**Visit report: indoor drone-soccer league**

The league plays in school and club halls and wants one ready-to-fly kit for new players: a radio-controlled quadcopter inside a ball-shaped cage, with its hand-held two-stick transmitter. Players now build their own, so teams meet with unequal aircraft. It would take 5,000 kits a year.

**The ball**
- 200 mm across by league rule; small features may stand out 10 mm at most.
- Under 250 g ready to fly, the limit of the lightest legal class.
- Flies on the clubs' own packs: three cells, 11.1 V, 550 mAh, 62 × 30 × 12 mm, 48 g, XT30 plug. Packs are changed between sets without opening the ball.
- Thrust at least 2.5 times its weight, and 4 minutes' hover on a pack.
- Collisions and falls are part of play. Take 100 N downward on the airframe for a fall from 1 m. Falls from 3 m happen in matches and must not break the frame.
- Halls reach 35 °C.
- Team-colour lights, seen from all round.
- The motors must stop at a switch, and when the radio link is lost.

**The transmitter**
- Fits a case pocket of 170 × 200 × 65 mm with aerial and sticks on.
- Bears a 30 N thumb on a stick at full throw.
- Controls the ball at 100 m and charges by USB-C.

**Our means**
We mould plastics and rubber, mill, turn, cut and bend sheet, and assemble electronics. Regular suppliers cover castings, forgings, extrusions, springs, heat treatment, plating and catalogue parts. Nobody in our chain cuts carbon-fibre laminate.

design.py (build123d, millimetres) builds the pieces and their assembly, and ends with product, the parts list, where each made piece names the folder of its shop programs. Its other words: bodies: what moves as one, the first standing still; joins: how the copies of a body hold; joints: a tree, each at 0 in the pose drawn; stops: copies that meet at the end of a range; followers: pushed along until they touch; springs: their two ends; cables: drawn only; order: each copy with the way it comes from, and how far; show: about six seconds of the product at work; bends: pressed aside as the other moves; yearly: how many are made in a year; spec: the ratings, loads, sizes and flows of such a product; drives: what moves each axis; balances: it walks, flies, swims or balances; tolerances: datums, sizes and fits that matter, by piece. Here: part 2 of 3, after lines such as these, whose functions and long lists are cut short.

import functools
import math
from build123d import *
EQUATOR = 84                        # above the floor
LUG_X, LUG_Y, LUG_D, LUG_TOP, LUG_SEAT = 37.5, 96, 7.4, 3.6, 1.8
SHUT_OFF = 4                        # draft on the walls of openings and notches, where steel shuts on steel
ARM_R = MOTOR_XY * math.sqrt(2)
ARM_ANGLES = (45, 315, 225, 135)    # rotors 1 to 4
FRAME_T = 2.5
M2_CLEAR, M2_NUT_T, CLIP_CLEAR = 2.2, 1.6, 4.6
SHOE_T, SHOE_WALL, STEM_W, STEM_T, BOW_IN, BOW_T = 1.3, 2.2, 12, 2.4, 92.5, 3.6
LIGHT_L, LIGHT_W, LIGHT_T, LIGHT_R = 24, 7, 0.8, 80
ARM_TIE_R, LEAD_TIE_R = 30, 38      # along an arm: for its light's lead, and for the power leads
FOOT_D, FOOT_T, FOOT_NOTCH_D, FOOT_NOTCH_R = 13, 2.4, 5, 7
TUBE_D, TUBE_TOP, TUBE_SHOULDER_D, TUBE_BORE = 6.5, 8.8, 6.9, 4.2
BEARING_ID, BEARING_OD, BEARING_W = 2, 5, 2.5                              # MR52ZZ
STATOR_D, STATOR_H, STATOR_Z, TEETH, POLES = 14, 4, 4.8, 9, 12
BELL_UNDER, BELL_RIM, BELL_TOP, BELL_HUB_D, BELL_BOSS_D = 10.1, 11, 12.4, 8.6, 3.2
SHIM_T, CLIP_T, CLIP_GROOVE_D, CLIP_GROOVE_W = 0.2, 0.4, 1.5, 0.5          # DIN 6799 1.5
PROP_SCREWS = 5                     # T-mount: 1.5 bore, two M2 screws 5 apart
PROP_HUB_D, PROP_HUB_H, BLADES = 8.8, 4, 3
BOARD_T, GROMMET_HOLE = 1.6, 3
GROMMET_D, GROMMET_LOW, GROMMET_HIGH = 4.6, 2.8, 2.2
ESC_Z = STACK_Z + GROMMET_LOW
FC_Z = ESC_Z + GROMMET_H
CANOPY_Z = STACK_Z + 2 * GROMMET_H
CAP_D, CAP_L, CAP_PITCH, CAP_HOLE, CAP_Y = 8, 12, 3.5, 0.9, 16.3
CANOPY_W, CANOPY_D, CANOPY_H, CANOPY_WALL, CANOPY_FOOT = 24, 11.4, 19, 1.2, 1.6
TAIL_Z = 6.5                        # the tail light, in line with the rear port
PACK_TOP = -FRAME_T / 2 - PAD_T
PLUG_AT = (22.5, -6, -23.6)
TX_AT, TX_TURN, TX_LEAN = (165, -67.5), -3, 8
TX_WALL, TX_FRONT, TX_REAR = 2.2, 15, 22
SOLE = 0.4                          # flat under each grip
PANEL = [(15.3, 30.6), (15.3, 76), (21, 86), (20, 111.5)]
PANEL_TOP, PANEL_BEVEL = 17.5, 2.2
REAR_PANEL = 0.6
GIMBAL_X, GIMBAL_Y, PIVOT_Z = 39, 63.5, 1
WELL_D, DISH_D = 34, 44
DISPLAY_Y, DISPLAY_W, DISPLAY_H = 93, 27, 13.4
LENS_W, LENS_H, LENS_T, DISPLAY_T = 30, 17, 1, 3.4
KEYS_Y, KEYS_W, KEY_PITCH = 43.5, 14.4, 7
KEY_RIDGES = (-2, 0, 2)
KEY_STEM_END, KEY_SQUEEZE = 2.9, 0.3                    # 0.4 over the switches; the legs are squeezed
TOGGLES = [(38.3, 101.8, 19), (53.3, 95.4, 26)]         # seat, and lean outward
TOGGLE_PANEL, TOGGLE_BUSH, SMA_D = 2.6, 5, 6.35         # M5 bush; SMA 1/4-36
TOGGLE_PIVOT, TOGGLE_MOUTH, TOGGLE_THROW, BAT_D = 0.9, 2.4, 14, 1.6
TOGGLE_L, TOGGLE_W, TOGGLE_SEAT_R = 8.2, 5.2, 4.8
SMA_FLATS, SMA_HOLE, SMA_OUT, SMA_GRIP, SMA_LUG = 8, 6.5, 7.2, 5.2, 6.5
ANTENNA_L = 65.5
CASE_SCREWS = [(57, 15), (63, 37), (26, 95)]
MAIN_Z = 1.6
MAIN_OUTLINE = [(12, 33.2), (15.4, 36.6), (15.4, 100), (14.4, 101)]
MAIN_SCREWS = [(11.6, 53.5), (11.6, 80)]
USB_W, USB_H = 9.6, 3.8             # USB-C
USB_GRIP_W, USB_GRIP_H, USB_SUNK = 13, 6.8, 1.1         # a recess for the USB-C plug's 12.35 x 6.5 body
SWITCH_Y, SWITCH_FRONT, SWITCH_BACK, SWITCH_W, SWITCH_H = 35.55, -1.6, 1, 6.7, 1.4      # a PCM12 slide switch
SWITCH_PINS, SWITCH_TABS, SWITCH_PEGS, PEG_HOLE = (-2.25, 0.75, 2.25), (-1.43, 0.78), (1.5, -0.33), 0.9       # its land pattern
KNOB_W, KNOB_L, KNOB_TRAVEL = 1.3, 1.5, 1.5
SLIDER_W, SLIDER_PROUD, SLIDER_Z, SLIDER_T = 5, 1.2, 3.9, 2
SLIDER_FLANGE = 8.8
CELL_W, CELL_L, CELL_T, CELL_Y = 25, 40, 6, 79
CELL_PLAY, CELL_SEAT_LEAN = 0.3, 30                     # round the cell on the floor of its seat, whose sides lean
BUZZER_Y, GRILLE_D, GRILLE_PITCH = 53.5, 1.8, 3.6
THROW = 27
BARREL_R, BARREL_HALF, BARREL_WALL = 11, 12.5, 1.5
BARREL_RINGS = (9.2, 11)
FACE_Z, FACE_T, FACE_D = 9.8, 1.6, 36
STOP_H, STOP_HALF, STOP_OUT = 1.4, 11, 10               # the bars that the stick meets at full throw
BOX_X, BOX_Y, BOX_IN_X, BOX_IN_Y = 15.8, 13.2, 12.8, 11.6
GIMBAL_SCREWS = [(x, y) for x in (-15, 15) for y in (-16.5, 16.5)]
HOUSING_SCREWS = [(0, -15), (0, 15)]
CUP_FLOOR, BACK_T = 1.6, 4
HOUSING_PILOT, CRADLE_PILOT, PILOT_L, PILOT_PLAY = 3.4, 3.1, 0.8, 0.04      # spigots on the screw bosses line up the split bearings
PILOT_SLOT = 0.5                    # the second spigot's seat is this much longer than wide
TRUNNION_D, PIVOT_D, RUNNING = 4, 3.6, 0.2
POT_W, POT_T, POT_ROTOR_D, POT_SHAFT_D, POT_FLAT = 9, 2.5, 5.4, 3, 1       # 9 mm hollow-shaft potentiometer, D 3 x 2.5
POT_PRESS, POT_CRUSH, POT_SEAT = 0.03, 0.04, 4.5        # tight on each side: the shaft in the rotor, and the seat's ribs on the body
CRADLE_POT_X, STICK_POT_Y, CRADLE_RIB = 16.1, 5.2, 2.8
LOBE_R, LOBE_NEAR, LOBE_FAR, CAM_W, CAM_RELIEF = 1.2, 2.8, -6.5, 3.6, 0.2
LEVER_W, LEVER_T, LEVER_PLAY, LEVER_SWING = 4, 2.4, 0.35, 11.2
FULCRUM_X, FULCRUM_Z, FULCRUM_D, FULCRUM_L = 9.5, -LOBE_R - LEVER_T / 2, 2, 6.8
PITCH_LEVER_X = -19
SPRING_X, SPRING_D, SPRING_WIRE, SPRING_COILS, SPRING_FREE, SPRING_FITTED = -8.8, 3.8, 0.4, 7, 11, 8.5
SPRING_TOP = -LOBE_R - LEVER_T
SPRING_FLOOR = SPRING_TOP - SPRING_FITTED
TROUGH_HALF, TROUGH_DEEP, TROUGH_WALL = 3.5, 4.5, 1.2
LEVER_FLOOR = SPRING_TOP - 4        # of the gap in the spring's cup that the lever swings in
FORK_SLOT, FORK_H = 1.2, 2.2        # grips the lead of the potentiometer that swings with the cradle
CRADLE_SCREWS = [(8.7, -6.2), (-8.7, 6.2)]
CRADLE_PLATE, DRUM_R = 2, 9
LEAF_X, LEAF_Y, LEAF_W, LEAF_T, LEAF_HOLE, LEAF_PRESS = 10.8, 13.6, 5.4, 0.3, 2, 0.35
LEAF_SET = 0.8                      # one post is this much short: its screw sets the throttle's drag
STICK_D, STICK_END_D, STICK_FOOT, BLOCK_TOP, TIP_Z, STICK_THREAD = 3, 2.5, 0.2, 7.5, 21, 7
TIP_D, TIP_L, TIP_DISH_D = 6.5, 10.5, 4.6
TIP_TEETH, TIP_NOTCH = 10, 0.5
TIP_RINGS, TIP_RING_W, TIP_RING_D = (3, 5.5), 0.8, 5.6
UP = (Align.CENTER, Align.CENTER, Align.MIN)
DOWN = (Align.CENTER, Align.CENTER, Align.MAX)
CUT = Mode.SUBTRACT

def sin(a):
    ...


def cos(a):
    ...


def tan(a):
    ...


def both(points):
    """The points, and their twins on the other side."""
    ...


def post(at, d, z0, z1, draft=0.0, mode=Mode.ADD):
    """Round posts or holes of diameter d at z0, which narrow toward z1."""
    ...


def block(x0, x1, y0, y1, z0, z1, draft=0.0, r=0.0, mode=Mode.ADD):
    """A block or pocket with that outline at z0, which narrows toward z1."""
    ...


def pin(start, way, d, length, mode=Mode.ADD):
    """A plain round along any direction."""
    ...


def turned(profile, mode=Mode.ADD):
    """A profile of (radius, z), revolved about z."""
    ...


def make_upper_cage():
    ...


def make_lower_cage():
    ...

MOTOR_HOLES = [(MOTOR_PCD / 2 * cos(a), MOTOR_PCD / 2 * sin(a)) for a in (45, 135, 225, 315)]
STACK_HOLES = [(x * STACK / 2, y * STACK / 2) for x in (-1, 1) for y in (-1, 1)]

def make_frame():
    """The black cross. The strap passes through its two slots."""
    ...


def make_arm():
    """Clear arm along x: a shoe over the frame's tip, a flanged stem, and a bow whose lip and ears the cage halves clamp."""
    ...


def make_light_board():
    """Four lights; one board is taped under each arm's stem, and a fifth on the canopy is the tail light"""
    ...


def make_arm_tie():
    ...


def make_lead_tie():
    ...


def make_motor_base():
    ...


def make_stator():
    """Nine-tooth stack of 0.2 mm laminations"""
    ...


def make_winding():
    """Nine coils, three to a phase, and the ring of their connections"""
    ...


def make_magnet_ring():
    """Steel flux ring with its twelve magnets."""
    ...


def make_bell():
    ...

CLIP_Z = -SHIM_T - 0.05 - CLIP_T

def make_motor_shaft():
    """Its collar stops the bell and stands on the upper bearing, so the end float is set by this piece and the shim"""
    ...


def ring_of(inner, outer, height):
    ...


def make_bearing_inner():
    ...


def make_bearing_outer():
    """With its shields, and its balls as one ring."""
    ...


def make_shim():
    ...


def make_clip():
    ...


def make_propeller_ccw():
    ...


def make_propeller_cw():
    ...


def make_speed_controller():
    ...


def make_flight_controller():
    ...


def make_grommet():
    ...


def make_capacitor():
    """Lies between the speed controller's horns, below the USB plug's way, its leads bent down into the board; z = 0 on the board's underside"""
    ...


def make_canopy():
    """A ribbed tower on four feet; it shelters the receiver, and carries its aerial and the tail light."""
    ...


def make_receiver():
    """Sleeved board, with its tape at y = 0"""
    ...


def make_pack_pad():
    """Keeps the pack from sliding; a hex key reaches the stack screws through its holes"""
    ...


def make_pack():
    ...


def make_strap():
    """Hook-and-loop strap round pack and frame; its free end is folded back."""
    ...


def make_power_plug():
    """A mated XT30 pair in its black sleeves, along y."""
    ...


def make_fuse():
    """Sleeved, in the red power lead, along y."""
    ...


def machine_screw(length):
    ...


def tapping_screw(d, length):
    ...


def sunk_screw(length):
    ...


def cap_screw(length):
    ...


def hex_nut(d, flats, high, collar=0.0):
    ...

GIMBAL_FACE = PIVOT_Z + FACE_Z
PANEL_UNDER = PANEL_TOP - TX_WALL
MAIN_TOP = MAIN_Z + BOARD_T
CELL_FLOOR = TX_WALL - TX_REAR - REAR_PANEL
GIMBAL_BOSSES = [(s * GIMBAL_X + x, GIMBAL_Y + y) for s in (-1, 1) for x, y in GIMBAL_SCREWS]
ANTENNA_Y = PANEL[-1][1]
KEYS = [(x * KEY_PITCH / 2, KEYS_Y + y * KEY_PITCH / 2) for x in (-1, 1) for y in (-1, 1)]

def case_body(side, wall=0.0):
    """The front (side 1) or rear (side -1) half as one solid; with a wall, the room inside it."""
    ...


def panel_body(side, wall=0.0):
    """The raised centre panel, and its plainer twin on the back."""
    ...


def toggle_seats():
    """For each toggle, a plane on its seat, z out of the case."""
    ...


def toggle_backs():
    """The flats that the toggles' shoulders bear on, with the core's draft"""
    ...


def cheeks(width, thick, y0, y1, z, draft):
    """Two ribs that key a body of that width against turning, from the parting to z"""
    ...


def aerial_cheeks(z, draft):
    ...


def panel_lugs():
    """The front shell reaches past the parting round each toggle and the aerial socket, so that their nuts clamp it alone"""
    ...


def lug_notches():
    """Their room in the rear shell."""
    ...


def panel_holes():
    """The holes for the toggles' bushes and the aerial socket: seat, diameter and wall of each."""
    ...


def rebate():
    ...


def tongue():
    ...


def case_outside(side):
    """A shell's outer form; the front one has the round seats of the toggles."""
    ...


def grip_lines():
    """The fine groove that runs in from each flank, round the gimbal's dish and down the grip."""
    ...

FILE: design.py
def rim_holes():
    """The notches for USB-C and the power slider, on the parting. The slider's travel ends on its notch."""
    with BuildPart(mode=Mode.PRIVATE) as holes:
        block(-USB_W / 2, USB_W / 2, PANEL[0][1], 34, -USB_H / 2, USB_H / 2)
        for side in (-1, 1):
            block(-USB_GRIP_W / 2, USB_GRIP_W / 2, 28, PANEL[0][1] + USB_SUNK, 0, side * USB_GRIP_H / 2, SHUT_OFF)
        half = (SLIDER_W + KNOB_TRAVEL) / 2 + (SLIDER_Z + SLIDER_T) * tan(SHUT_OFF)
        block(-half, half, 28, 34, 0, SLIDER_Z + SLIDER_T + 0.2, SHUT_OFF)
    return holes.part


@functools.cache
def case_room(side):
    """The room inside a shell, less what stands in it."""
    with BuildPart(mode=Mode.PRIVATE) as room:
        add(case_body(side, TX_WALL))
        add(panel_body(side, TX_WALL))
        if side > 0:                                    # flats for the shoulders of the toggles and the aerial socket
            with Locations(*toggle_backs()):
                Box(TOGGLE_L + 0.6, TOGGLE_W + 1, 3, align=DOWN)
            block(-5, 5, ANTENNA_Y - 6, ANTENNA_Y - TX_WALL, 0, 4.8)
        split(bisect_by=Plane.XY, keep=Keep.TOP if side > 0 else Keep.BOTTOM)
        if side > 0:
            with Locations(*(Pos(s * x, y) * Rot(0, 0, -s * a) for s in (-1, 1) for x, y, a in TOGGLES)):
                add(cheeks(TOGGLE_W, 1.3, -TOGGLE_PANEL - 4.5, -1.5, PANEL_TOP, -0.6), mode=CUT)
            add(aerial_cheeks(PANEL_TOP, -0.6), mode=CUT)
            for x in (-GIMBAL_X, GIMBAL_X):
                with Locations((x, GIMBAL_Y, GIMBAL_FACE)):
                    Cone(WELL_D / 2 + 2, DISH_D / 2 + 2.2, 3.2, align=UP, mode=CUT)
            for at, d, z in ((GIMBAL_BOSSES, 4.2, PIVOT_Z + CUP_FLOOR), (both(MAIN_SCREWS), 4.2, MAIN_TOP), (both(CASE_SCREWS), 4.6, 0)):
                post(at, d, z, PANEL_TOP, -0.6, CUT)
                post(at, 1.65 if z else 1.8, z, z + (7.5 if z else 7), 0.5)
            for y in (-1, 1):                           # ribs that place the lens and the display
                block(-10, 10, DISPLAY_Y + y * (LENS_H / 2 + 0.25), DISPLAY_Y + y * (LENS_H / 2 + 1.65), PANEL_UNDER - 3, PANEL_TOP, mode=CUT)
        else:
            post(both(CASE_SCREWS), 7.2, 0, -TX_REAR, -0.6, CUT)
            half = CELL_W / 2 + CELL_PLAY               # the cell's seat widens the panel's trough, so that the pouch lies flat
            block(-half, half, CELL_Y - CELL_L / 2 - CELL_PLAY, PANEL[2][1], CELL_FLOOR, CELL_FLOOR + 2 * REAR_PANEL, -CELL_SEAT_LEAN)
    return room.part


def case_windows(side):
    """What the cavity's steel forms through a shell."""
    with BuildPart(mode=Mode.PRIVATE) as windows:
        if side > 0:
            post(both([(GIMBAL_X, GIMBAL_Y)]), WELL_D + 0.1, GIMBAL_FACE - 0.5, TX_FRONT)
            for y, w, h, bevel in ((DISPLAY_Y, DISPLAY_W, DISPLAY_H, 1.8), (KEYS_Y, KEYS_W, KEYS_W, 1.4)):
                block(-w / 2, w / 2, y - h / 2, y + h / 2, PANEL_UNDER - 0.5, PANEL_UNDER + 0.6, r=0.8)
                block(-w / 2 - bevel, w / 2 + bevel, y - h / 2 - bevel, y + h / 2 + bevel, PANEL_TOP + 0.1, PANEL_UNDER + 0.5,
                      math.degrees(math.atan2(bevel + 0.05, TX_WALL - 0.4)), r=0.8 + bevel)
        else:
            post(both(CASE_SCREWS), 4.8, -2.5, -TX_REAR - 1, -0.6)
            post(both(CASE_SCREWS), 2.5, -3, 0)
            grille = [(0, BUZZER_Y), *((GRILLE_PITCH * cos(a), BUZZER_Y + GRILLE_PITCH * sin(a)) for a in range(0, 360, 60))]
            post(grille, GRILLE_D, TX_WALL - TX_REAR, -TX_REAR - 1, -2)
    return windows.part


@functools.cache
def make_front_shell():
    with BuildPart() as shell:
        add(case_outside(1))
        add(grip_lines(), mode=CUT)
        add(case_room(1), mode=CUT)
        add(case_windows(1), mode=CUT)
        add(panel_lugs())
        for seat, d, wall in panel_holes():
            pin(seat.offset(-wall).origin, seat.z_dir, d, wall + 1, CUT)
        add(rim_holes(), mode=CUT)
        add(rebate(), mode=CUT)                         # takes the rear shell's tongue
    return shell.part


@functools.cache
def make_rear_shell():
    """ but for its outline."""
    with BuildPart() as shell:
        add(case_outside(-1))
        add(case_room(-1), mode=CUT)
        add(tongue())
        add(case_windows(-1), mode=CUT)
        add(lug_notches(), mode=CUT)
        add(rim_holes(), mode=CUT)
    return shell.part


def make_lens():
    with BuildPart() as lens:
        block(-LENS_W / 2, LENS_W / 2, -LENS_H / 2, LENS_H / 2, 0, LENS_T, r=1)
    return lens.part


def make_display():
    with BuildPart() as display:
        block(-LENS_W / 2, LENS_W / 2, -LENS_H / 2, LENS_H / 2, 0, DISPLAY_T, r=0.5)
    return display.part


def make_keypad():
    """Four keys on a thin web. Five legs stand on the board, the middle one to keep the keys apart; each key's stem hangs over its switch; z = 0 on the board."""
    web, half = PANEL_UNDER - MAIN_TOP, KEYS_W / 2 + 2
    with BuildPart() as keypad:
        block(-half, half, -half, half, web - 0.8, web, r=1.5)
        for x, y in KEYS:
            block(x - 3.2, x + 3.2, y - KEYS_Y - 3.2, y - KEYS_Y + 3.2, web, web + 2, 3, r=0.8)
            for ridge in KEY_RIDGES:
                block(x - 2.6, x + 2.6, y - KEYS_Y + ridge - 0.55, y - KEYS_Y + ridge + 0.55, web + 2, web + 2.3, 30)
        post([(x, y - KEYS_Y) for x, y in KEYS], 4, web - 0.8, KEY_STEM_END, 2)
        post([(0, 0), *((x * (half - 1.4), y * (half - 1.4)) for x in (-1, 1) for y in (-1, 1))], 2.6, web - 0.8, -KEY_SQUEEZE, 1)
    return keypad.part


def make_main_board():
    with BuildPart() as board:
        with BuildSketch():
            Polygon(*MAIN_OUTLINE, *[(-x, y) for x, y in MAIN_OUTLINE[::-1]], align=None)
        extrude(amount=BOARD_T)
        post(both(MAIN_SCREWS), M2_CLEAR, 0, BOARD_T, mode=CUT)
        post(both([(SWITCH_PEGS[0], SWITCH_Y + SWITCH_PEGS[1])]), PEG_HOLE, 0, BOARD_T, mode=CUT)
    return board.part


def make_power_switch():
    """Slide switch at the board's edge, on three leads, four soldered tabs and two pegs; z = 0 on the board"""
    with BuildPart() as switch:
        block(-SWITCH_W / 2, SWITCH_W / 2, SWITCH_FRONT, SWITCH_BACK, 0, SWITCH_H)
        reach = (KNOB_W + KNOB_TRAVEL) / 2
        block(-reach, reach, SWITCH_FRONT, SWITCH_BACK - 0.5, 0.27, SWITCH_H - 0.27, mode=CUT)
        for x in SWITCH_PINS:
            block(x - 0.2, x + 0.2, SWITCH_BACK, SWITCH_BACK + 0.9, 0, 0.15)
        for x, y in both([(SWITCH_W / 2, y) for y in SWITCH_TABS]):
            block(x - 0.5, x + 0.5, y - 0.2, y + 0.2, 0, 0.15)
        post(both([SWITCH_PEGS]), PEG_HOLE - 0.1, -0.5, 0)
    return switch.part


def make_power_knob():
    with BuildPart() as knob:
        block(-KNOB_W / 2, KNOB_W / 2, SWITCH_FRONT - KNOB_L, SWITCH_BACK - 0.53, 0.3, SWITCH_H - 0.3)
    return knob.part


def make_power_slider():
    """The nub under the panel. It runs in the shell's notch and forks over the switch's knob; its flange lies behind the wall."""
    front, fork = SWITCH_Y + SWITCH_FRONT, KNOB_W / 2 + 0.02
    with BuildPart() as slider:
        block(-SLIDER_W / 2, SLIDER_W / 2, PANEL[0][1] - SLIDER_PROUD, front - 0.1, SLIDER_Z, SLIDER_Z + SLIDER_T, r=0.6)
        block(-SLIDER_FLANGE / 2, SLIDER_FLANGE / 2, front - 0.9, front - 0.05, MAIN_TOP + 0.2, SLIDER_Z + SLIDER_T + 0.6)
        block(-fork, fork, front - KNOB_L - 0.2, front, MAIN_TOP, MAIN_TOP + SWITCH_H - 0.2, mode=CUT)
        block(-fork - 0.4, fork + 0.4, front - KNOB_L - 0.6, front + 0.4, MAIN_TOP, MAIN_TOP + 0.4, 45, mode=CUT)
    return slider.part


def make_cell():
    with BuildPart() as cell:
        Box(CELL_W, CELL_L, CELL_T, align=UP)
        fillet(cell.edges().filter_by(Axis.Y), 1.5)
    return cell.part


def make_toggle():
    """z = 0 on the outside of the case."""
    with BuildPart() as toggle:
        block(-TOGGLE_L / 2, TOGGLE_L / 2, -TOGGLE_W / 2, TOGGLE_W / 2, -TOGGLE_PANEL - 8, -TOGGLE_PANEL)
        for x in (-2.54, 0, 2.54):
            block(x - 0.25, x + 0.25, -0.7, 0.7, -TOGGLE_PANEL - 10.5, -TOGGLE_PANEL - 8)
        turned([(0, -TOGGLE_PANEL), (TOGGLE_BUSH / 2, -TOGGLE_PANEL), (TOGGLE_BUSH / 2, 2), (TOGGLE_BUSH / 2 - 0.4, TOGGLE_MOUTH),
                ((BAT_D / 2 + (TOGGLE_MOUTH - TOGGLE_PIVOT) * sin(TOGGLE_THROW)) / cos(TOGGLE_THROW), TOGGLE_MOUTH), (1, TOGGLE_PIVOT), (0, TOGGLE_PIVOT)])
        with Locations((0, 0, TOGGLE_PIVOT)):
            Sphere(1.35, mode=CUT)
    return toggle.part


def make_toggle_lever():
    with BuildPart() as lever:
        turned([(0, TOGGLE_PIVOT), (BAT_D / 2, TOGGLE_PIVOT), (BAT_D / 2, 3), (1, 8.8), (0.6, 9.5), (0, 9.6)])
        with Locations((0, 0, TOGGLE_PIVOT)):
            Sphere(1.3)
    return lever.part


def make_aerial_socket():
    """SMA bulkhead socket, 1/4-36; z = 0 on the outside of the case"""
    with BuildPart() as socket:
        with BuildSketch(Plane.XY.offset(-TX_WALL)):
            RegularPolygon(SMA_FLATS / 2, 6, major_radius=False, rotation=30)
        extrude(amount=-1.8)
        post([(0, 0)], SMA_D, -TX_WALL, SMA_OUT)
        post([(0, 0)], 3, -TX_WALL - 4.5, -TX_WALL)
    return socket.part


def make_antenna():
    """A flat whip with a raked tip, stepped at its knuckle. Its SMA nut seats on the socket's end, clear of the panel nut."""
    with BuildPart() as antenna:
        with BuildSketch(Plane.XY.offset(7.5)):
            with Locations((-0.4, 0)):
                Ellipse(4.1, 3.4)
        with BuildSketch(Plane.XY.offset(ANTENNA_L)):
            Ellipse(3.3, 2)
        loft()
        split(bisect_by=Plane(origin=(2.6, 0, ANTENNA_L - 1.6), z_dir=(sin(42), 0, -cos(42))))
        post([(0, 0)], 7.8, 0, 8)
        post([(0, 0)], SMA_D, 0, SMA_GRIP, mode=CUT)
        pin((0, -3.9, 6.6), (0, 1, 0), 1.2, 0.5, CUT)
    return antenna.part


# ================================================================ gimbal
def stop_edge(height):
    """Where an edge at that height meets the stick at full throw."""
    return (STICK_D / 2 + height * sin(THROW)) / cos(THROW)


def d_shaft(start, way, length, more=0.0, lead=0.0, mode=Mode.ADD):
    """A potentiometer's D shaft, its flat to the front; larger by more on each side, and with a lead-in."""
    sections = []
    for along, grow in ((0, more), (length - lead, more), (length, more - lead / 2)):
        with BuildSketch(Plane(origin=start, x_dir=(0, 0, 1), z_dir=way).offset(along), mode=Mode.PRIVATE) as section:
            Circle(POT_SHAFT_D / 2 + grow)
            with Locations((POT_FLAT + grow + 1, 0)):
                Rectangle(2, 4, mode=CUT)
        sections.append(section.sketch)
    if lead:
        loft(sections[1:], ruled=True, mode=mode)
    return extrude(sections[0], length - lead, mode=mode)


def pilots(at, d):
    """Spigots below the parting, with a lead-in."""
    post(at, d, 0, 0.25 - PILOT_L)
    post(at, d, 0.25 - PILOT_L, -PILOT_L, 30)


def pilot_seats(at, d, screw_hole, thick):
    """The spigots' seats and screw holes. The first is round; the second is a slot that points at it, and takes up the mouldings' shrinkage."""
    (x0, y0), (x1, y1) = at
    for across, deep in ((screw_hole, thick), (d + PILOT_PLAY, PILOT_L + 0.1)):
        with BuildSketch(mode=Mode.PRIVATE) as seats:
            with Locations((x0, y0)):
                Circle(across / 2)
            with Locations((x1, y1)):
                SlotCenterToCenter(PILOT_SLOT, across, rotation=math.degrees(math.atan2(y1 - y0, x1 - x0)))
        extrude(seats.sketch, deep, dir=(0, 0, -1), mode=CUT)


def centring_cam():
    """Two round lobes on a web. At rest the lever lies on both; either way one of them presses it down."""
    with BuildPart(mode=Mode.PRIVATE) as cam:
        with BuildSketch(Plane.XZ):
            with Locations((LOBE_FAR, 0), (LOBE_NEAR, 0)):
                Circle(LOBE_R)
            with Locations(((LOBE_FAR + LOBE_NEAR) / 2, 0)):
                Rectangle(LOBE_NEAR - LOBE_FAR, 2 * (LOBE_R - CAM_RELIEF))
        extrude(amount=CAM_W / 2, both=True)
    return cam.part


def cam_relief():
    """Takes the underside off the pivot where it crosses the lever."""
    with BuildPart(mode=Mode.PRIVATE) as relief:
        block(-3, 3, -LEVER_W / 2 - 0.3, LEVER_W / 2 + 0.3, CAM_RELIEF - LOBE_R, -3)
    return relief.part


SPRING_CUP = SPRING_D / 2 + 0.4
CUP_END = SPRING_X + SPRING_CUP + TROUGH_WALL


def trough_run(start, end, half):
    """A trough's length, outside or inside. It is level beneath, and slopes down to the spring's cup at 45 degrees."""
    with BuildPart(mode=Mode.PRIVATE) as run:
        block(start, end, -half, half, 0, LEVER_FLOOR, 0.6)
        with BuildSketch(Plane.XZ):
            Polygon((CUP_END, LEVER_FLOOR), (end, LEVER_FLOOR), (end, -TROUGH_DEEP), (CUP_END - LEVER_FLOOR - TROUGH_DEEP, -TROUGH_DEEP), align=None)
        extrude(amount=half, both=True, mode=CUT)
    return run.part


def lever_trough():
    """The walls that guide a centring lever, and the cup for its spring."""
    end = SPRING_X - SPRING_CUP - TROUGH_WALL
    with BuildPart(mode=Mode.PRIVATE) as trough:
        add(trough_run(end, FULCRUM_X + LEVER_T / 2 + 1.3, TROUGH_HALF))
        block(end, CUP_END, -TROUGH_HALF, TROUGH_HALF, 0, SPRING_FLOOR - TROUGH_WALL, 0.6)
    return trough.part


def lever_room():
    """The room in a trough. The lever's pins stand on flat floors, and the spring always holds them there."""
    half, end = (LEVER_W + LEVER_PLAY) / 2, SPRING_X - SPRING_CUP
    seat = (FULCRUM_D + RUNNING) / 2 - FULCRUM_Z * tan(SHUT_OFF)
    with BuildPart(mode=Mode.PRIVATE) as room:
        add(trough_run(end, FULCRUM_X + LEVER_T / 2 + 0.25, half))
        block(end, SPRING_X + SPRING_CUP, -half, half, 0, SPRING_FLOOR, 0.6)
        block(FULCRUM_X - seat, FULCRUM_X + seat, -TROUGH_HALF - 0.3, TROUGH_HALF + 0.3, 0, FULCRUM_Z - FULCRUM_D / 2, SHUT_OFF)
    return room.part


def pot_seat():
    """The walls round the lower half of a potentiometer whose axis is x."""
    with BuildPart(mode=Mode.PRIVATE) as seat:
        block(-1.9, POT_T + 1.4, -POT_W / 2 - 1.4, POT_W / 2 + 1.4, 0, -POT_SEAT, 0.6)
    return seat.part


def pot_room():
    """The room in that seat. A crush rib at each side grips the body, so that it can't turn."""
    ribs = [(POT_T / 2, s * (POT_W / 2 - POT_CRUSH + 0.6)) for s in (-1, 1)]
    with BuildPart(mode=Mode.PRIVATE) as room:
        block(-0.15, POT_T + 0.15, -POT_W / 2 - 0.25, POT_W / 2 + 0.25, 0, -POT_SEAT, 0.6)
        post(ribs, 1.2, -0.6, -POT_SEAT, mode=CUT)
        post(ribs, 1.2, -0.6, 0, 30, CUT)
    return room.part


PITCH_LEVER = Pos(PITCH_LEVER_X, 0, 0) * Rot(0, 0, 90)
CRADLE_POT, STICK_POT = Pos(CRADLE_POT_X, 0, 0), Pos(0, STICK_POT_Y, 0) * Rot(0, 0, 90)


def make_gimbal_housing():
    """The black face with its window, and the front halves of the cradle's bearings. Two bosses take the gimbal's own screws, four cups the shell's bosses."""
    under = FACE_Z - FACE_T
    with BuildPart() as housing:
        block(-BOX_X, BOX_X, -BOX_Y, BOX_Y, FACE_Z, 0, 0.6)
        post([(0, 0)], FACE_D, under, FACE_Z)
        post(GIMBAL_SCREWS, 7.4, FACE_Z, 0, 0.6)
        post(HOUSING_SCREWS, 4.6, FACE_Z, 0, 0.6)
        pilots(HOUSING_SCREWS, HOUSING_PILOT)
        post(HOUSING_SCREWS, 1.6, -PILOT_L, under - 1, 0.3, CUT)
        block(-BOX_IN_X - 0.1, BOX_IN_X + 0.1, -BOX_IN_Y - 0.1, BOX_IN_Y + 0.1, 0, under, 0.6, r=1, mode=CUT)
        post(GIMBAL_SCREWS, 4.7, FACE_Z, CUP_FLOOR, 0.6, CUT)
        post(GIMBAL_SCREWS, M2_CLEAR, 0, CUP_FLOOR, mode=CUT)
        block(-BOX_IN_X, BOX_IN_X, -stop_edge(FACE_Z), stop_edge(FACE_Z), under - 1, FACE_Z, mode=CUT)
        pin((-BOX_IN_X, 0, 0), (1, 0, 0), 2 * BARREL_R + 0.6, 2 * BOX_IN_X, CUT)
        pin((-BOX_X - 1, 0, 0), (1, 0, 0), TRUNNION_D + RUNNING, 2 * BOX_X + 2, CUT)
        with BuildSketch(Plane.YZ):
            top = FACE_Z + STOP_H
            Polygon((stop_edge(FACE_Z), FACE_Z), (STOP_OUT + 0.2, FACE_Z), (STOP_OUT, top), (stop_edge(top), top), align=None)
            mirror(about=Plane.YZ)
        extrude(amount=STOP_HALF, both=True)
    return housing.part


def make_gimbal_back():
    """The rear halves of the cradle's bearings, a seat for its potentiometer, a lever's trough, and posts for the throttle's leaf"""
    with BuildPart() as back:
        block(-BOX_X, BOX_X, -BOX_Y, BOX_Y, 0, -BACK_T, 0.6)
        for x, y in GIMBAL_SCREWS + HOUSING_SCREWS:
            block(x - 2.8, x + 2.8, y + math.copysign(2.8, y), math.copysign(BOX_IN_Y - 1, y), 0, -BACK_T, 0.6, r=2.6)
        for y, short in ((-LEAF_Y, 0), (LEAF_Y, LEAF_SET)):
            post([(LEAF_X, y)], 4, 0, LEAF_PRESS - DRUM_R + short, 0.6)
        add([CRADLE_POT * pot_seat(), PITCH_LEVER * lever_trough()])
        block(-BOX_IN_X - 0.05, BOX_IN_X + 0.05, -BOX_IN_Y, BOX_IN_Y, -BACK_T, 0, 0.6, r=1, mode=CUT)
        add([CRADLE_POT * pot_room(), PITCH_LEVER * lever_room()], mode=CUT)
        pin((PITCH_LEVER_X, 0, 0), (1, 0, 0), TRUNNION_D + RUNNING, CRADLE_POT_X - PITCH_LEVER_X, CUT)
        post(GIMBAL_SCREWS, M2_CLEAR, -BACK_T, 0, mode=CUT)
        pilot_seats(HOUSING_SCREWS, HOUSING_PILOT, M2_CLEAR, BACK_T)
        post([(LEAF_X, s * LEAF_Y) for s in (-1, 1)], 1.4, -DRUM_R, -1.2, 0.5, CUT)
    return back.part


def make_cradle():
    """The barrel that the stick swings in. One trunnion drives a potentiometer, the other ends in the centring cam."""
    with BuildPart(mode=Mode.PRIVATE) as room:
        pin((-BARREL_HALF, 0, 0), (1, 0, 0), 2 * (BARREL_R - BARREL_WALL), 2 * BARREL_HALF)
        block(BARREL_WALL - BARREL_HALF, BARREL_HALF - BARREL_WALL, -BARREL_R, BARREL_R, 0, BARREL_R, 0.6, mode=Mode.INTERSECT)
        for s in (-1, 1):
            block(-BARREL_HALF, BARREL_HALF, s * (CRADLE_RIB - 0.11), s * (STICK_POT_Y - 0.2), BARREL_R, 0, 0.6, mode=CUT)
        post(CRADLE_SCREWS, 3.8, 0, BARREL_R, -0.6, CUT)
    with BuildPart() as cradle:
        pin((-BARREL_HALF - 1, 0, 0), (1, 0, 0), 2 * BARREL_R, 2 * BARREL_HALF + 2)
        with BuildSketch():
            with Locations(*both([(x, BARREL_R + 0.1) for x in BARREL_RINGS])):
                Rectangle(0.6, 0.6, rotation=45)
        revolve(axis=Axis.X, mode=CUT)
        block(-BARREL_HALF - 0.1, BARREL_HALF + 0.1, -BARREL_R - 1, BARREL_R + 1, 0, BARREL_R + 1, 0.6, mode=Mode.INTERSECT)
        pin((BARREL_HALF - 0.2, 0, 0), (1, 0, 0), TRUNNION_D, CRADLE_POT_X - BARREL_HALF)
        pin((-BARREL_HALF, 0, 0), (-1, 0, 0), TRUNNION_D, -BARREL_HALF - PITCH_LEVER_X)
        d_shaft((BOX_X, 0, 0), (1, 0, 0), CRADLE_POT_X + POT_T - BOX_X, POT_PRESS, 0.4)
        add(PITCH_LEVER * cam_relief(), mode=CUT)
        add(PITCH_LEVER * centring_cam())
        add(room.part, mode=CUT)
        pilots(CRADLE_SCREWS, CRADLE_PILOT)
        post(CRADLE_SCREWS, 1.4, -PILOT_L, 5.5, 0.5, CUT)
        block(-stop_edge(BARREL_R) - 0.1, stop_edge(BARREL_R) + 0.1, 0.12 - CRADLE_RIB, CRADLE_RIB - 0.12, 1.5, BARREL_R, 0.6, mode=CUT)
        pin((0, -STICK_POT_Y, 0), (0, 1, 0), PIVOT_D + RUNNING, 2 * STICK_POT_Y, CUT)
    return cradle.part


def make_cradle_back():
    """Closes the stick's bearings, seats its potentiometer and lever, and bears the drum that the throttle's leaf rubs"""
    half, cup = BARREL_HALF - 0.4, SPRING_FLOOR - TROUGH_WALL
    with BuildPart() as back:
        pin((half - 1.5, 0, 0), (1, 0, 0), 2 * DRUM_R, 2)
        block(half - 1.5, half, -DRUM_R - 1, DRUM_R + 1, 0, -DRUM_R - 1, 0.6, mode=Mode.INTERSECT)
        block(-half, half - 0.5, -DRUM_R - 0.3, DRUM_R + 0.3, 0, -CRADLE_PLATE, r=2)
        block(-3.4, 3.4, -STICK_POT_Y - 1.1, 0, 0, -3.2, 0.6)
        add([STICK_POT * pot_seat(), lever_trough()])
        for s in (-1, 1):
            block(SPRING_X - 1.5, SPRING_X + 1.5, s * FORK_SLOT / 2, s * (FORK_SLOT / 2 + 1), cup, cup - FORK_H, 0.6)
        add([STICK_POT * pot_room(), lever_room()], mode=CUT)
        pin((0, -STICK_POT_Y, 0), (0, 1, 0), PIVOT_D + RUNNING, 2 * STICK_POT_Y, CUT)
        pilot_seats(CRADLE_SCREWS, CRADLE_PILOT, 1.9, CRADLE_PLATE)
    return back.part


def make_stick_block():
    """Holds the stick, and carries its centring cam"""
    with BuildPart() as hub:
        pin((0, 0.2 - STICK_POT_Y, 0), (0, 1, 0), PIVOT_D, 2 * STICK_POT_Y - 0.4)
        add(cam_relief(), mode=CUT)
        add(centring_cam())
        post([(0, 0)], 5, 0, BLOCK_TOP, 0.6)
        d_shaft((0, STICK_POT_Y - 0.3, 0), (0, 1, 0), POT_T + 0.3, POT_PRESS, 0.4)
        post([(0, 0)], STICK_END_D - 0.09, BLOCK_TOP, STICK_FOOT - 0.2, mode=CUT)
    return hub.part

def make_stick():
    with BuildPart() as stick:
        r, end, top = STICK_D / 2, STICK_END_D / 2, TIP_Z + STICK_THREAD
        turned([(0, STICK_FOOT), (end - 0.3, STICK_FOOT), (end, STICK_FOOT + 0.3), (end, BLOCK_TOP), (r, BLOCK_TOP), (r, TIP_Z), (0.95, TIP_Z), (0.95, TIP_Z + 0.9),
                (end, TIP_Z + 0.9), (end, top - 0.3), (end - 0.3, top), (0, top)])
    return stick.part


def make_stick_tip():
    """Knurled, with two rings and a dished, toothed crown; M2.5 through."""
    with BuildPart() as tip:
        r = TIP_D / 2
        turned([(1.25, 0), (r - 0.8, 0), (r, 0.8), (r, TIP_L - 0.3), (r - 0.3, TIP_L), (TIP_DISH_D / 2, TIP_L), (1.25, TIP_L - TIP_DISH_D / 2 + 1.25)])
        for z in TIP_RINGS:
            turned([(TIP_RING_D / 2, z), (r, z), (r, z + TIP_RING_W), (TIP_RING_D / 2, z + TIP_RING_W)], CUT)
        with BuildSketch(Plane.YZ, mode=Mode.PRIVATE) as vee:
            Polygon((0, TIP_L - TIP_NOTCH), (TIP_NOTCH + 0.1, TIP_L + 0.1), (-TIP_NOTCH - 0.1, TIP_L + 0.1), align=None)
        notch = extrude(vee.sketch, r, mode=Mode.PRIVATE)
        with PolarLocations(1.5, TIP_TEETH):
            add(notch, mode=CUT)
    return tip.part


def make_centring_lever():
    """Pivoted at one end and sprung at the other, it lies under both lobes of a cam; greased"""
    end = SPRING_X - SPRING_D / 2 - 0.1
    with BuildPart() as lever:
        with BuildSketch(Plane.XZ):
            with Locations((FULCRUM_X, FULCRUM_Z)):
                Circle(LEVER_T / 2)
                Rectangle(FULCRUM_X - end, LEVER_T, align=(Align.MAX, Align.CENTER))
        extrude(amount=LEVER_W / 2, both=True)
        pin((FULCRUM_X, -FULCRUM_L / 2, FULCRUM_Z), (0, 1, 0), FULCRUM_D, FULCRUM_L)
        post([(SPRING_X, 0)], SPRING_D - 2 * SPRING_WIRE - 0.3, SPRING_TOP, SPRING_TOP - 1.2, 15)
    return lever.part


def make_spring():
    return ring_of(SPRING_D - 2 * SPRING_WIRE, SPRING_D, SPRING_FITTED)


def make_friction_leaf():
    """Clamped at one end and drawn down by a setting screw at the other; it lies LEAF_PRESS into the drum that it presses"""
    with BuildPart() as leaf:
        with BuildSketch():
            SlotCenterToCenter(2 * LEAF_Y, LEAF_W, rotation=90)
            with GridLocations(0, 2 * LEAF_Y, 1, 2):
                Circle(LEAF_HOLE / 2, mode=CUT)
        extrude(amount=LEAF_T)
    return leaf.part


def make_pot_body():
    """Its axis is x"""
    with BuildPart() as body:
        block(0, POT_T, -POT_W / 2, POT_W / 2, -POT_W / 2, POT_W / 2)
        chamfer(body.edges().filter_by(Axis.X).group_by(Axis.Z)[-1], 1.5)
        for y in (-2.5, 0, 2.5):
            block(1.1, 1.4, y - 0.4, y + 0.4, -POT_W / 2 - 2, -POT_W / 2)
        pin((0, 0, 0), (1, 0, 0), POT_ROTOR_D + 0.1, POT_T, CUT)
    return body.part


def make_pot_rotor():
    with BuildPart() as rotor:
        pin((0, 0, 0), (1, 0, 0), POT_ROTOR_D, POT_T)
        d_shaft((0, 0, 0), (1, 0, 0), POT_T, mode=CUT)
    return rotor.part


# ================================================================ places
AIR = Pos(0, 0, EQUATOR)
FLIP = Rot(180, 0, 0)
ARMS = [AIR * Rot(0, 0, a) for a in ARM_ANGLES]
MOTORS = [arm * Pos(ARM_R, 0, FRAME_T / 2 + SHOE_T) for arm in ARMS]
ROTORS = [motor * Rot(0, 0, a) for motor, a in zip(MOTORS, (-135, 25, 55, 45))]
LIGHTS = [arm * Pos(LIGHT_R, 0, -STEM_T / 2) * FLIP for arm in ARMS]
ARM_TIES = [arm * Pos(ARM_TIE_R, 0, 0) * Rot(0, 0, 180 * (sin(2 * a) > 0)) for arm, a in zip(ARMS, ARM_ANGLES)]
LEAD_TIE = ARMS[0] * Pos(LEAD_TIE_R, 0, 0)
FUSE = AIR * Pos(*PLUG_AT) * Pos(0, 11, 2.5) * Rot(7.6, 0, 0) * Pos(0, 3, 0)      # in line with the red lead, 3 mm from the plug
BEARINGS = [motor * Pos(0, 0, z) for motor in MOTORS for z in (0, TUBE_TOP - BEARING_W)]
LUGS = [AIR * Rot(0, 0, a) * Pos(x, -LUG_Y, 0) * Rot(0, 0, 90) for a in range(0, 360, 90) for x in (-LUG_X, LUG_X)]
ESC, FC, CANOPY = (AIR * Pos(0, 0, z) for z in (ESC_Z, FC_Z, CANOPY_Z))
RECEIVER = CANOPY * Pos(0, CANOPY_D / 2 - CANOPY_WALL, 0) * Rot(1, 0, 0) * Pos(0, 0, 3)
TAIL = CANOPY * Pos(0, CANOPY_D / 2, 0) * Rot(1, 0, 0) * Pos(0, 0, TAIL_Z) * Rot(-90, 0, 0)

TX = Pos(*TX_AT, 0) * Rot(0, 0, TX_TURN) * Rot(90 - TX_LEAN, 0, 0) * Pos(0, -SOLE, 0)
GIMBALS = [TX * Pos(-GIMBAL_X, GIMBAL_Y, PIVOT_Z) * Rot(0, 0, 180), TX * Pos(GIMBAL_X, GIMBAL_Y, PIVOT_Z)]
CRADLES = [GIMBALS[0] * Rot(THROW, 0, 0), GIMBALS[1]]
POTS = [g * CRADLE_POT for g in GIMBALS] + [c * STICK_POT for c in CRADLES]
POT_ROTORS = [c * CRADLE_POT for c in CRADLES] + POTS[2:]
TROUGHS = [*CRADLES, GIMBALS[1] * PITCH_LEVER]                             # yaw, roll, pitch
LEAF = GIMBALS[0] * Pos(LEAF_X, 0, LEAF_PRESS - DRUM_R - LEAF_T)
SEATS = [TX * Location(seat) for seat in toggle_seats()]
AERIAL = TX * Pos(0, ANTENNA_Y, 0) * Rot(-90, 0, 0)
MAIN = TX * Pos(0, 0, MAIN_Z)
DISPLAY = TX * Pos(0, DISPLAY_Y, PANEL_UNDER - LENS_T - DISPLAY_T)
CELL = TX * Pos(0, CELL_Y, CELL_FLOOR)

if __name__ == "__main__":
    arm, light, base, stator, winding = make_arm(), make_light_board(), make_motor_base(), make_stator(), make_winding()
    ring, bell, shaft, shim, clip = make_magnet_ring(), make_bell(), make_motor_shaft(), make_shim(), make_clip()
    inner, outer, cw, ccw, grommet = make_bearing_inner(), make_bearing_outer(), make_propeller_cw(), make_propeller_ccw(), make_grommet()
    m2x6, m2x8, cap6, m2x25 = machine_screw(6), machine_screw(8), cap_screw(6), sunk_screw(25)
    nut, lock_nut = hex_nut(2, 4, M2_NUT_T), hex_nut(2, 4, M2_NUT_T, 0.6)
    st17x6, st2x8, st2x12, st22x8 = tapping_screw(1.7, 6), tapping_screw(2, 8), tapping_screw(2, 12), tapping_screw(2.2, 8)
    housing, back, cradle, cradle_back = make_gimbal_housing(), make_gimbal_back(), make_cradle(), make_cradle_back()
    hub, stick, tip, centring_lever, spring = make_stick_block(), make_stick(), make_stick_tip(), make_centring_lever(), make_spring()
    pot, pot_rotor, toggle, toggle_nut = make_pot_body(), make_pot_rotor(), make_toggle(), hex_nut(TOGGLE_BUSH, 7, 1.5)
    lever, arm_tie = make_toggle_lever(), make_arm_tie()
    assembly = Compound(children=[
        AIR * FLIP * make_lower_cage(),  # Lower cage-1
        AIR * make_upper_cage(),  # Upper cage-1
        *[lug * Pos(0, 0, LUG_SEAT) * m2x8 for lug in LUGS],  # Lug screw
        *[lug * FLIP * Pos(0, 0, LUG_SEAT) * lock_nut for lug in LUGS],  # Lug nut
        AIR * make_frame(),  # Frame-1
        *[place * arm for place in ARMS],  # Arm
        *[place * light for place in (*LIGHTS, TAIL)],  # Light board
        *[place * base for place in MOTORS],  # Motor base
        *[place * stator for place in MOTORS],  # Stator
        *[place * winding for place in MOTORS],  # Winding
        *[place * outer for place in BEARINGS],  # Bearing outer ring
        *[place * inner for place in BEARINGS],  # Bearing inner ring
        *[place * ring for place in ROTORS],  # Magnet ring
        *[place * bell for place in ROTORS],  # Bell
        *[place * shaft for place in ROTORS],  # Motor shaft
        *[place * Pos(0, 0, -SHIM_T) * shim for place in MOTORS],  # Shim
        *[place * Pos(0, 0, CLIP_Z + 0.02) * clip for place in MOTORS],  # Shaft clip
        *[place * Pos(x, y, -SHOE_T - FRAME_T) * FLIP * m2x6 for place in MOTORS for x, y in MOTOR_HOLES],  # Motor screw
        *[place * Pos(0, 0, BELL_TOP) * cw for place in ROTORS[0::2]],  # Propeller CW
        *[place * Pos(0, 0, BELL_TOP) * ccw for place in ROTORS[1::2]],  # Propeller CCW
        *[place * Pos(s * PROP_SCREWS / 2, 0, BELL_TOP + PROP_HUB_H) * cap6 for place in ROTORS for s in (-1, 1)],  # Propeller screw
        *[AIR * Pos(x, y, -FRAME_T / 2) * FLIP * m2x25 for x, y in STACK_HOLES],  # Stack screw
        *[AIR * Pos(x, y, FRAME_T / 2) * nut for x, y in STACK_HOLES],  # Base nut
        *[board * Pos(x, y, -GROMMET_LOW) * grommet for board in (ESC, FC) for x, y in STACK_HOLES],  # Grommet
        ESC * make_speed_controller(),  # Speed controller-1
        ESC * Pos(0, CAP_Y, 0) * make_capacitor(),  # Capacitor-1
        FC * make_flight_controller(),  # Flight controller-1
        CANOPY * make_canopy(),  # Canopy-1
        RECEIVER * make_receiver(),  # Receiver-1
        *[CANOPY * Pos(x, y, CANOPY_FOOT) * lock_nut for x, y in STACK_HOLES],  # Stack nut
        AIR * Pos(0, 0, PACK_TOP) * make_pack_pad(),  # Pack pad-1
        AIR * Pos(0, 0, PACK_TOP) * make_pack(),  # Flight pack-1
        AIR * make_strap(),  # Strap-1
        AIR * Pos(*PLUG_AT) * make_power_plug(),  # Power plug-1
        FUSE * make_fuse(),  # Fuse-1
        *[place * arm_tie for place in ARM_TIES],  # Arm tie
        LEAD_TIE * make_lead_tie(),  # Lead tie-1
        TX * make_front_shell(),  # Front shell-1
        TX * make_rear_shell(),  # Rear shell-1
        *[TX * Pos(x, y, -2.5) * FLIP * st22x8 for x, y in both(CASE_SCREWS)],  # Case screw
        DISPLAY * Pos(0, 0, DISPLAY_T) * make_lens(),  # Lens-1
        DISPLAY * make_display(),  # Display-1
        TX * Pos(0, KEYS_Y, MAIN_TOP) * make_keypad(),  # Keypad-1
        MAIN * make_main_board(),  # Main board-1
        MAIN * Pos(0, SWITCH_Y, BOARD_T) * make_power_switch(),  # Power switch-1
        MAIN * Pos(KNOB_TRAVEL / 2, SWITCH_Y, BOARD_T) * make_power_knob(),  # Power knob-1
        TX * Pos(KNOB_TRAVEL / 2, 0, 0) * make_power_slider(),  # Power slider-1
        *[MAIN * Pos(x, y, 0) * FLIP * st2x8 for x, y in both(MAIN_SCREWS)],  # Board screw
        CELL * make_cell(),  # Cell-1
        *[seat * toggle for seat in SEATS],  # Toggle
        *[seat * lever for seat in SEATS],  # Toggle lever
        *[seat * toggle_nut for seat in SEATS],  # Toggle nut
        AERIAL * make_aerial_socket(),  # Aerial socket-1
        AERIAL * hex_nut(SMA_D, SMA_FLATS, 1.5),  # Aerial nut-1
        AERIAL * Pos(0, 0, SMA_OUT - SMA_GRIP) * make_antenna(),  # Antenna-1
        *[place * housing for place in GIMBALS],  # Gimbal housing
        *[place * back for place in GIMBALS],  # Gimbal back
        *[place * Pos(x, y, -BACK_T) * FLIP * st2x12 for place in GIMBALS for x, y in GIMBAL_SCREWS],  # Gimbal screw
        *[place * Pos(x, y, -BACK_T) * FLIP * st2x8 for place in GIMBALS for x, y in HOUSING_SCREWS],  # Housing screw
        *[place * cradle for place in CRADLES],  # Cradle
        *[place * cradle_back for place in CRADLES],  # Cradle back
        *[place * Pos(x, y, -CRADLE_PLATE) * FLIP * st17x6 for place in CRADLES for x, y in CRADLE_SCREWS],  # Cradle screw
        *[place * hub for place in CRADLES],  # Stick block
        *[place * stick for place in CRADLES],  # Stick
        *[place * Pos(0, 0, TIP_Z) * tip for place in CRADLES],  # Stick tip
        *[place * pot for place in POTS],  # Potentiometer
        *[place * pot_rotor for place in POT_ROTORS],  # Potentiometer rotor
        *[place * centring_lever for place in TROUGHS],  # Centring lever
        *[place * Pos(SPRING_X, 0, SPRING_FLOOR) * spring for place in TROUGHS],  # Centring spring
        LEAF * make_friction_leaf(),  # Friction leaf-1
        *[LEAF * Pos(0, s * LEAF_Y, 0) * FLIP * st17x6 for s in (-1, 1)],  # Leaf screw
    ])


# ================================================================ product
def at(place, x=0.0, y=0.0, z=0.0):
    return [round(v, 3) for v in (place * Pos(x, y, z)).position]


def way(place, x=0.0, y=0.0, z=0.0):
    return [round(v, 5) for v in (place * Pos(x, y, z)).position - place.position]


def some(name, *numbers):
    return [f"{name}-{n}" for n in numbers]


def every(name, count, first=1):
    return some(name, *range(first, first + count))


def put(copies, place=None, *direction, travel=30):
    step = {"put": copies if isinstance(copies, list) else [copies]}
    return step if place is None else {**step, "from": way(place, *direction), "travel": travel}


def from_inside(copies, seat, travel):
    """Lowered into the open front shell, then pushed out through its hole."""
    return {"put": copies, "path": [way(seat, 0, 0, -travel), way(TX, 0, 0, -30)]}


def made(folder, material, finish, **more):
    return {"folder": folder, "material": material, "finish": finish, **more}


def bought(name, material, finish, grams, **more):
    return {"bought": name, "material": material, "finish": finish, "grams": grams, **more}


def thread(male, d, pitch, z0, z1, x=0.0, y=0.0):
    return {"male": male, "d": d, "pitch": pitch, "from": [x, y, z0], "to": [x, y, z1]}


def cable(d, colour, *points):
    """Through points (place, x, y, z), on the frame unless a body's name follows."""
    spots = [Vector(*at(*p[:4])) for p in points]
    legs = [(b - a).normalized() for a, b in zip(spots, spots[1:])]
    ways = [legs[0], *((a + b).normalized() for a, b in zip(legs, legs[1:])), legs[-1]]
    return {"d": d, "finish": f"{colour} rubber",
            "through": [[p[4] if len(p) > 4 else "frame", list(s), [round(v, 3) for v in w]] for p, s, w in zip(points, spots, ways)]}


BEARING, STATOR = "ball bearing MR52ZZ 2x5x2.5", "wound stator 1404, 9 teeth, 4800 KV, 11.1 V 10 A"
TOGGLE, SWITCH = "subminiature toggle switch M5, three positions with detent, 1 A", "slide switch PCM12, SPDT with detent, right-angle, 0.3 A"
POT, PROPELLER = "rotary potentiometer 9 mm 10k, hollow D shaft", "propeller 2.5 inch, three blades, T-mount, balanced"
GREY, BLACK, WHITE, GOLD = "#9b9fa1 plastic", "black plastic", "#f1eeee plastic", "#d08a1e anodised"
pieces = {
    "Lower cage": made("lower_cage", "PC-ABS", GREY),
    "Upper cage": made("upper_cage", "PC-ABS", GREY),
    "Lug screw": {"bought": "ISO7045 M2x8", "finish": "stainless steel"},
    "Lug nut": {"bought": "ISO10511 M2", "finish": "stainless steel"},
    "Frame": made("frame", "aluminium 7075-T6", "#1c1c1e anodised"),
    "Arm": made("arm", "PC", "clear"),
    "Light board": made("light_board", "FR4", "white plastic"),
    "Motor base": made("motor_base", "aluminium 6061-T6", GOLD, threads=[thread(False, 2, 0.4, 0, FOOT_T, *p) for p in MOTOR_HOLES]),
    "Stator": bought(STATOR, "electrical steel", "#3d5a45 paint", 1.9),
    "Winding": bought(STATOR, "copper", "copper", 1.4),
    "Bearing outer ring": bought(BEARING, "steel", "steel", 0.13),
    "Bearing inner ring": bought(BEARING, "steel", "steel", 0.07),
    "Magnet ring": bought("motor rotor ring 1404, 12 N52 magnets, bore H7", "steel", "black paint", 2.9),
    "Bell": made("bell", "aluminium 6061-T6", GOLD, threads=[thread(False, 2, 0.4, BELL_TOP, BELL_UNDER, s * PROP_SCREWS / 2) for s in (-1, 1)]),
    "Motor shaft": made("motor_shaft", "stainless steel 420", "stainless steel"),
    "Shim": bought("shim washer 2x3.1x0.2", "brass", "brass", 0.007),
    "Shaft clip": {"bought": "DIN6799 1.5"},
    "Motor screw": {"bought": "ISO7045 M2x6", "finish": "blackened steel"},            # with a thread-locking patch
    "Propeller CW": bought(f"{PROPELLER}, clockwise", "PC", "#73777c plastic", 0.8),
    "Propeller CCW": bought(f"{PROPELLER}, anticlockwise", "PC", "#73777c plastic", 0.8),
    "Propeller screw": {"bought": "ISO4762 M2x6", "finish": "blackened steel"},        # with a thread-locking patch
    "Stack screw": {"bought": "ISO10642 M2x25", "finish": "blackened steel"},
    "Base nut": {"bought": "ISO4032 M2", "finish": "blackened steel"},
    "Grommet": bought("silicone damping grommet M2 x 6.6", "silicone", "#c01820 rubber", 0.08),
    "Speed controller": made("speed_controller", "FR4", "black plastic"),
    "Capacitor": bought("low-ESR electrolytic capacitor 330uF 25V, 8 x 12", "aluminium", BLACK, 1.0),
    "Flight controller": made("flight_controller", "FR4", "black plastic"),
    "Canopy": made("canopy", "PA6", BLACK),
    "Receiver": bought("2.4 GHz 8-channel receiver module 5 V 0.1 A, with aerial", "FR4", BLACK, 1.2),
    "Stack nut": {"bought": "ISO10511 M2", "finish": "blackened steel"},
    "Pack pad": made("pack_pad", "rubber", "black rubber"),
    "Flight pack": bought("LiPo battery pack 3S 11.1 V 550 mAh 75C", "plastic", "#555b68 plastic", 48),      # its balance lead is left out
    "Strap": bought("hook-and-loop battery strap 12 x 150", "fabric", "black fabric", 1.5),
    "Power plug": bought("XT30 plug and socket, mated, 30 A", "plastic", "#2a2a2a plastic", 2.2),       # two halves that pull apart
    "Fuse": bought("in-line fuse 30 A 32 V DC, 4.4 x 12, sleeved", "plastic", BLACK, 0.6),
    "Arm tie": bought("cable tie 2.5 x 100, for one lead", "PA6", BLACK, 0.14),
    "Lead tie": bought("cable tie 2.5 x 100, for two leads", "PA6", BLACK, 0.15),
    "Front shell": made("front_shell", "ABS", WHITE),
    "Rear shell": made("rear_shell", "ABS", WHITE),
    "Case screw": {"bought": "TAPPING 2.2x8"},
    "Lens": made("lens", "acrylic", "clear"),
    "Display": bought("LCD module 1.1 inch 128 x 64, 3.3 V 20 mA, I2C", "glass", "#1d2a22 plastic", 3),
    "Keypad": made("keypad", "silicone", "#78726f rubber"),
    "Main board": made("main_board", "FR4", "black plastic"),
    "Power switch": bought(SWITCH, "steel", "steel", 0.1),
    "Power knob": bought(SWITCH, "plastic", "#c8c8c8 plastic", 0.02),
    "Power slider": made("power_slider", "acetal (POM)", WHITE),
    "Board screw": {"bought": "TAPPING 2x8"},
    "Cell": bought("LiPo cell 602540 3.7 V 600 mAh with protection and thermistor", "aluminium", "aluminium", 12),
    "Toggle": bought(TOGGLE, "steel", "chrome", 2, threads=[thread(True, TOGGLE_BUSH, 0.5, 2, -TOGGLE_PANEL)]),
    "Toggle lever": bought(TOGGLE, "brass", "chrome", 0.2),
    "Toggle nut": bought("panel nut M5x0.5", "brass", "chrome", 0.3, threads=[thread(False, TOGGLE_BUSH, 0.5, 0, 1.5)]),
    "Aerial socket": bought("SMA bulkhead socket with U.FL lead", "brass", "brass", 2.6, threads=[thread(True, SMA_D, 0.706, SMA_OUT, -TX_WALL)]),
    "Aerial nut": bought("SMA panel nut 1/4-36", "brass", "chrome", 0.3, threads=[thread(False, SMA_D, 0.706, 0, 1.5)]),
    "Antenna": bought("2.4 GHz SMA whip antenna", "plastic", BLACK, 4.5, threads=[thread(False, SMA_D, 0.706, 0, SMA_GRIP)]),
    "Gimbal housing": made("gimbal_housing", "PA6", BLACK),
    "Gimbal back": made("gimbal_back", "PA6", BLACK),
    "Gimbal screw": {"bought": "TAPPING 2x12"},
    "Housing screw": {"bought": "TAPPING 2x8"},
    "Cradle": made("cradle", "acetal (POM)", "#1b1c1e plastic"),
    "Cradle back": made("cradle_back", "PA6", BLACK),
    "Cradle screw": {"bought": "TAPPING 1.7x6"},
    "Stick block": made("stick_block", "PA6", BLACK),
    "Stick": made("stick", "stainless steel 420", "stainless steel", threads=[thread(True, 2.5, 0.45, TIP_Z + STICK_THREAD, TIP_Z + 0.9)]),
    "Stick tip": made("stick_tip", "aluminium 6061-T6", "aluminium", threads=[thread(False, 2.5, 0.45, 0, TIP_L - 1.1)]),
    "Potentiometer": bought(POT, "plastic", "#2fa83a plastic", 0.35),
    "Potentiometer rotor": bought(POT, "plastic", WHITE, 0.05),
    "Centring lever": made("centring_lever", "PBT-GF30", BLACK),
    "Centring spring": made("centring_spring", "spring steel", "steel"),
    "Friction leaf": made("friction_leaf", "stainless spring steel 301", "stainless steel", flexible=True),
    "Leaf screw": {"bought": "TAPPING 1.7x6"},
}

PROPELLERS = ["Propeller CW-1", "Propeller CCW-1", "Propeller CW-2", "Propeller CCW-2"]
SIDES, CRADLE_AXES, STICK_AXES = ("left", "right"), ("throttle", "pitch"), ("yaw", "roll")
bodies, joins, joints, stops, drives, order = {"frame": ["Lower cage-1"]}, [], [], [], [], []

# ---- Rotors. 2 mN m an ampere: 6 A without end, 10 A while speeding up. Worked out for these blades: the ball hovers at 23,200 rpm
# and 5.2 A from the pack, for 5 minutes; at full throttle each rotor gives 1.8 N at 41,000 rpm and 7.4 A, over three times the weight in all.
for k, (motor, propeller) in enumerate(zip(MOTORS, PROPELLERS), 1):
    low, high = 2 * k - 1, 2 * k
    bodies[f"rotor {k}"] = [*(f"{n}-{k}" for n in ("Bell", "Magnet ring", "Motor shaft", "Shim", "Shaft clip")), propeller,
                            *some("Propeller screw", low, high), *some("Bearing inner ring", low, high)]
    joints.append({"name": f"rotor {k}", "type": "hinge", "on": "frame", "moves": f"rotor {k}", "at": at(motor, z=STATOR_Z), "axis": [0, 0, 1]})
    drives.append({"joint": f"rotor {k}", "by": [f"Stator-{k}", f"Magnet ring-{k}"], "rated": 0.012, "peak": 0.02, "speed": 41000 * 6})
    # Stator and bearings sit in retaining compound. The light board is on double-sided tape
    # Each bell, with shaft and ring pressed home, is spun on a balancing machine and trimmed to grade G6.3 with putty inside the ring's skirt
    # and the bell's rim; the putty is not drawn
    joins += [[f"Stator-{k}", f"Motor base-{k}", "glue"], [f"Magnet ring-{k}", f"Bell-{k}", "press"], [f"Motor shaft-{k}", f"Bell-{k}", "press"],
              [f"Light board-{k}", f"Arm-{k}", "glue"], *([f"Bearing outer ring-{n}", f"Motor base-{k}", "glue"] for n in (low, high))]
    order += [{"group": f"bell {k}", "steps": [put(f"Bell-{k}"), put(f"Motor shaft-{k}", motor, 0, 0, -1), put(f"Magnet ring-{k}", motor, 0, 0, -1)]},
              {"group": f"motor {k}", "steps": [
                  put(f"Motor base-{k}"), put([f"Bearing outer ring-{low}", f"Bearing inner ring-{low}"], motor, 0, 0, -1),
                  put([f"Bearing outer ring-{high}", f"Bearing inner ring-{high}"], motor, 0, 0, 1), put([f"Stator-{k}", f"Winding-{k}"], motor, 0, 0, 1),
                  put(f"@bell {k}", motor, 0, 0, 1), put(f"Shim-{k}", motor, 0, 0, -1), put(f"Shaft clip-{k}", motor, -1, 0, 0, travel=12)]}]

# A fillet of silicone along each horn bonds the capacitor's can, so that its leads carry nothing.
# Receiver, tail light and pad are on double-sided tape, and the strap shuts by hook and loop
TIES = [*every("Arm tie", 4), "Lead tie-1"]
joins += [["Capacitor-1", "Speed controller-1", "solder"], ["Capacitor-1", "Speed controller-1", "glue"], ["Receiver-1", "Canopy-1", "glue"],
          ["Light board-5", "Canopy-1", "glue"], ["Pack pad-1", "Frame-1", "glue"],
          ["Strap-1", "Flight pack-1", "tie"], ["Strap-1", "Frame-1", "tie"], *([tie, "Frame-1", "tie"] for tie in TIES)]
order += [
    {"group": "speed controller", "steps": [put("Speed controller-1"), put("Capacitor-1", AIR, 0, 0, 1), put(every("Grommet", 4), AIR, 0, 0, 1)]},
    {"group": "flight controller", "steps": [put("Flight controller-1"), put(every("Grommet", 4, 5), AIR, 0, 0, 1)]},
    {"group": "canopy", "steps": [put("Canopy-1"), put("Receiver-1", RECEIVER, 0, 0, -1)]},
    {"group": "frame", "steps": [put("Frame-1"), put(every("Stack screw", 4), AIR, 0, 0, -1), put(every("Base nut", 4), AIR, 0, 0, 1)]},
    {"group": "airframe", "steps": [
        put("@frame"), put("Pack pad-1", AIR, 0, 0, -1), {"put": ["Strap-1"], "in_place": "threaded"},
        put(every("Arm", 4), AIR, 0, 0, 1), *(put(f"@motor {k}", AIR, 0, 0, 1) for k in (1, 2, 3, 4)),
        put(every("Motor screw", 16), AIR, 0, 0, -1), put(every("Light board", 4), AIR, 0, 0, -1),
        put("@speed controller", AIR, 0, 0, 1), put("@flight controller", AIR, 0, 0, 1), put("@canopy", AIR, 0, 0, 1),
        put(every("Stack nut", 4), AIR, 0, 0, 1, travel=40), put("Light board-5", AIR, 0, 0, 1), {"put": TIES, "in_place": "tied"},
        put(PROPELLERS, AIR, 0, 0, 1), put(every("Propeller screw", 8), AIR, 0, 0, 1)]},
    put("Lower cage-1"), put("@airframe", AIR, 0, 0, 1, travel=60), put("Upper cage-1", AIR, 0, 0, 1, travel=60),
    put(every("Lug nut", 8), AIR, 0, 0, -1, travel=10), put(every("Lug screw", 8), AIR, 0, 0, 1),
    put("Flight pack-1", AIR, 0, -1, 0, travel=140), put(["Power plug-1", "Fuse-1"], AIR, 0, 0, -1, travel=5)]

# ---- Gimbals
followers, springs = [], []
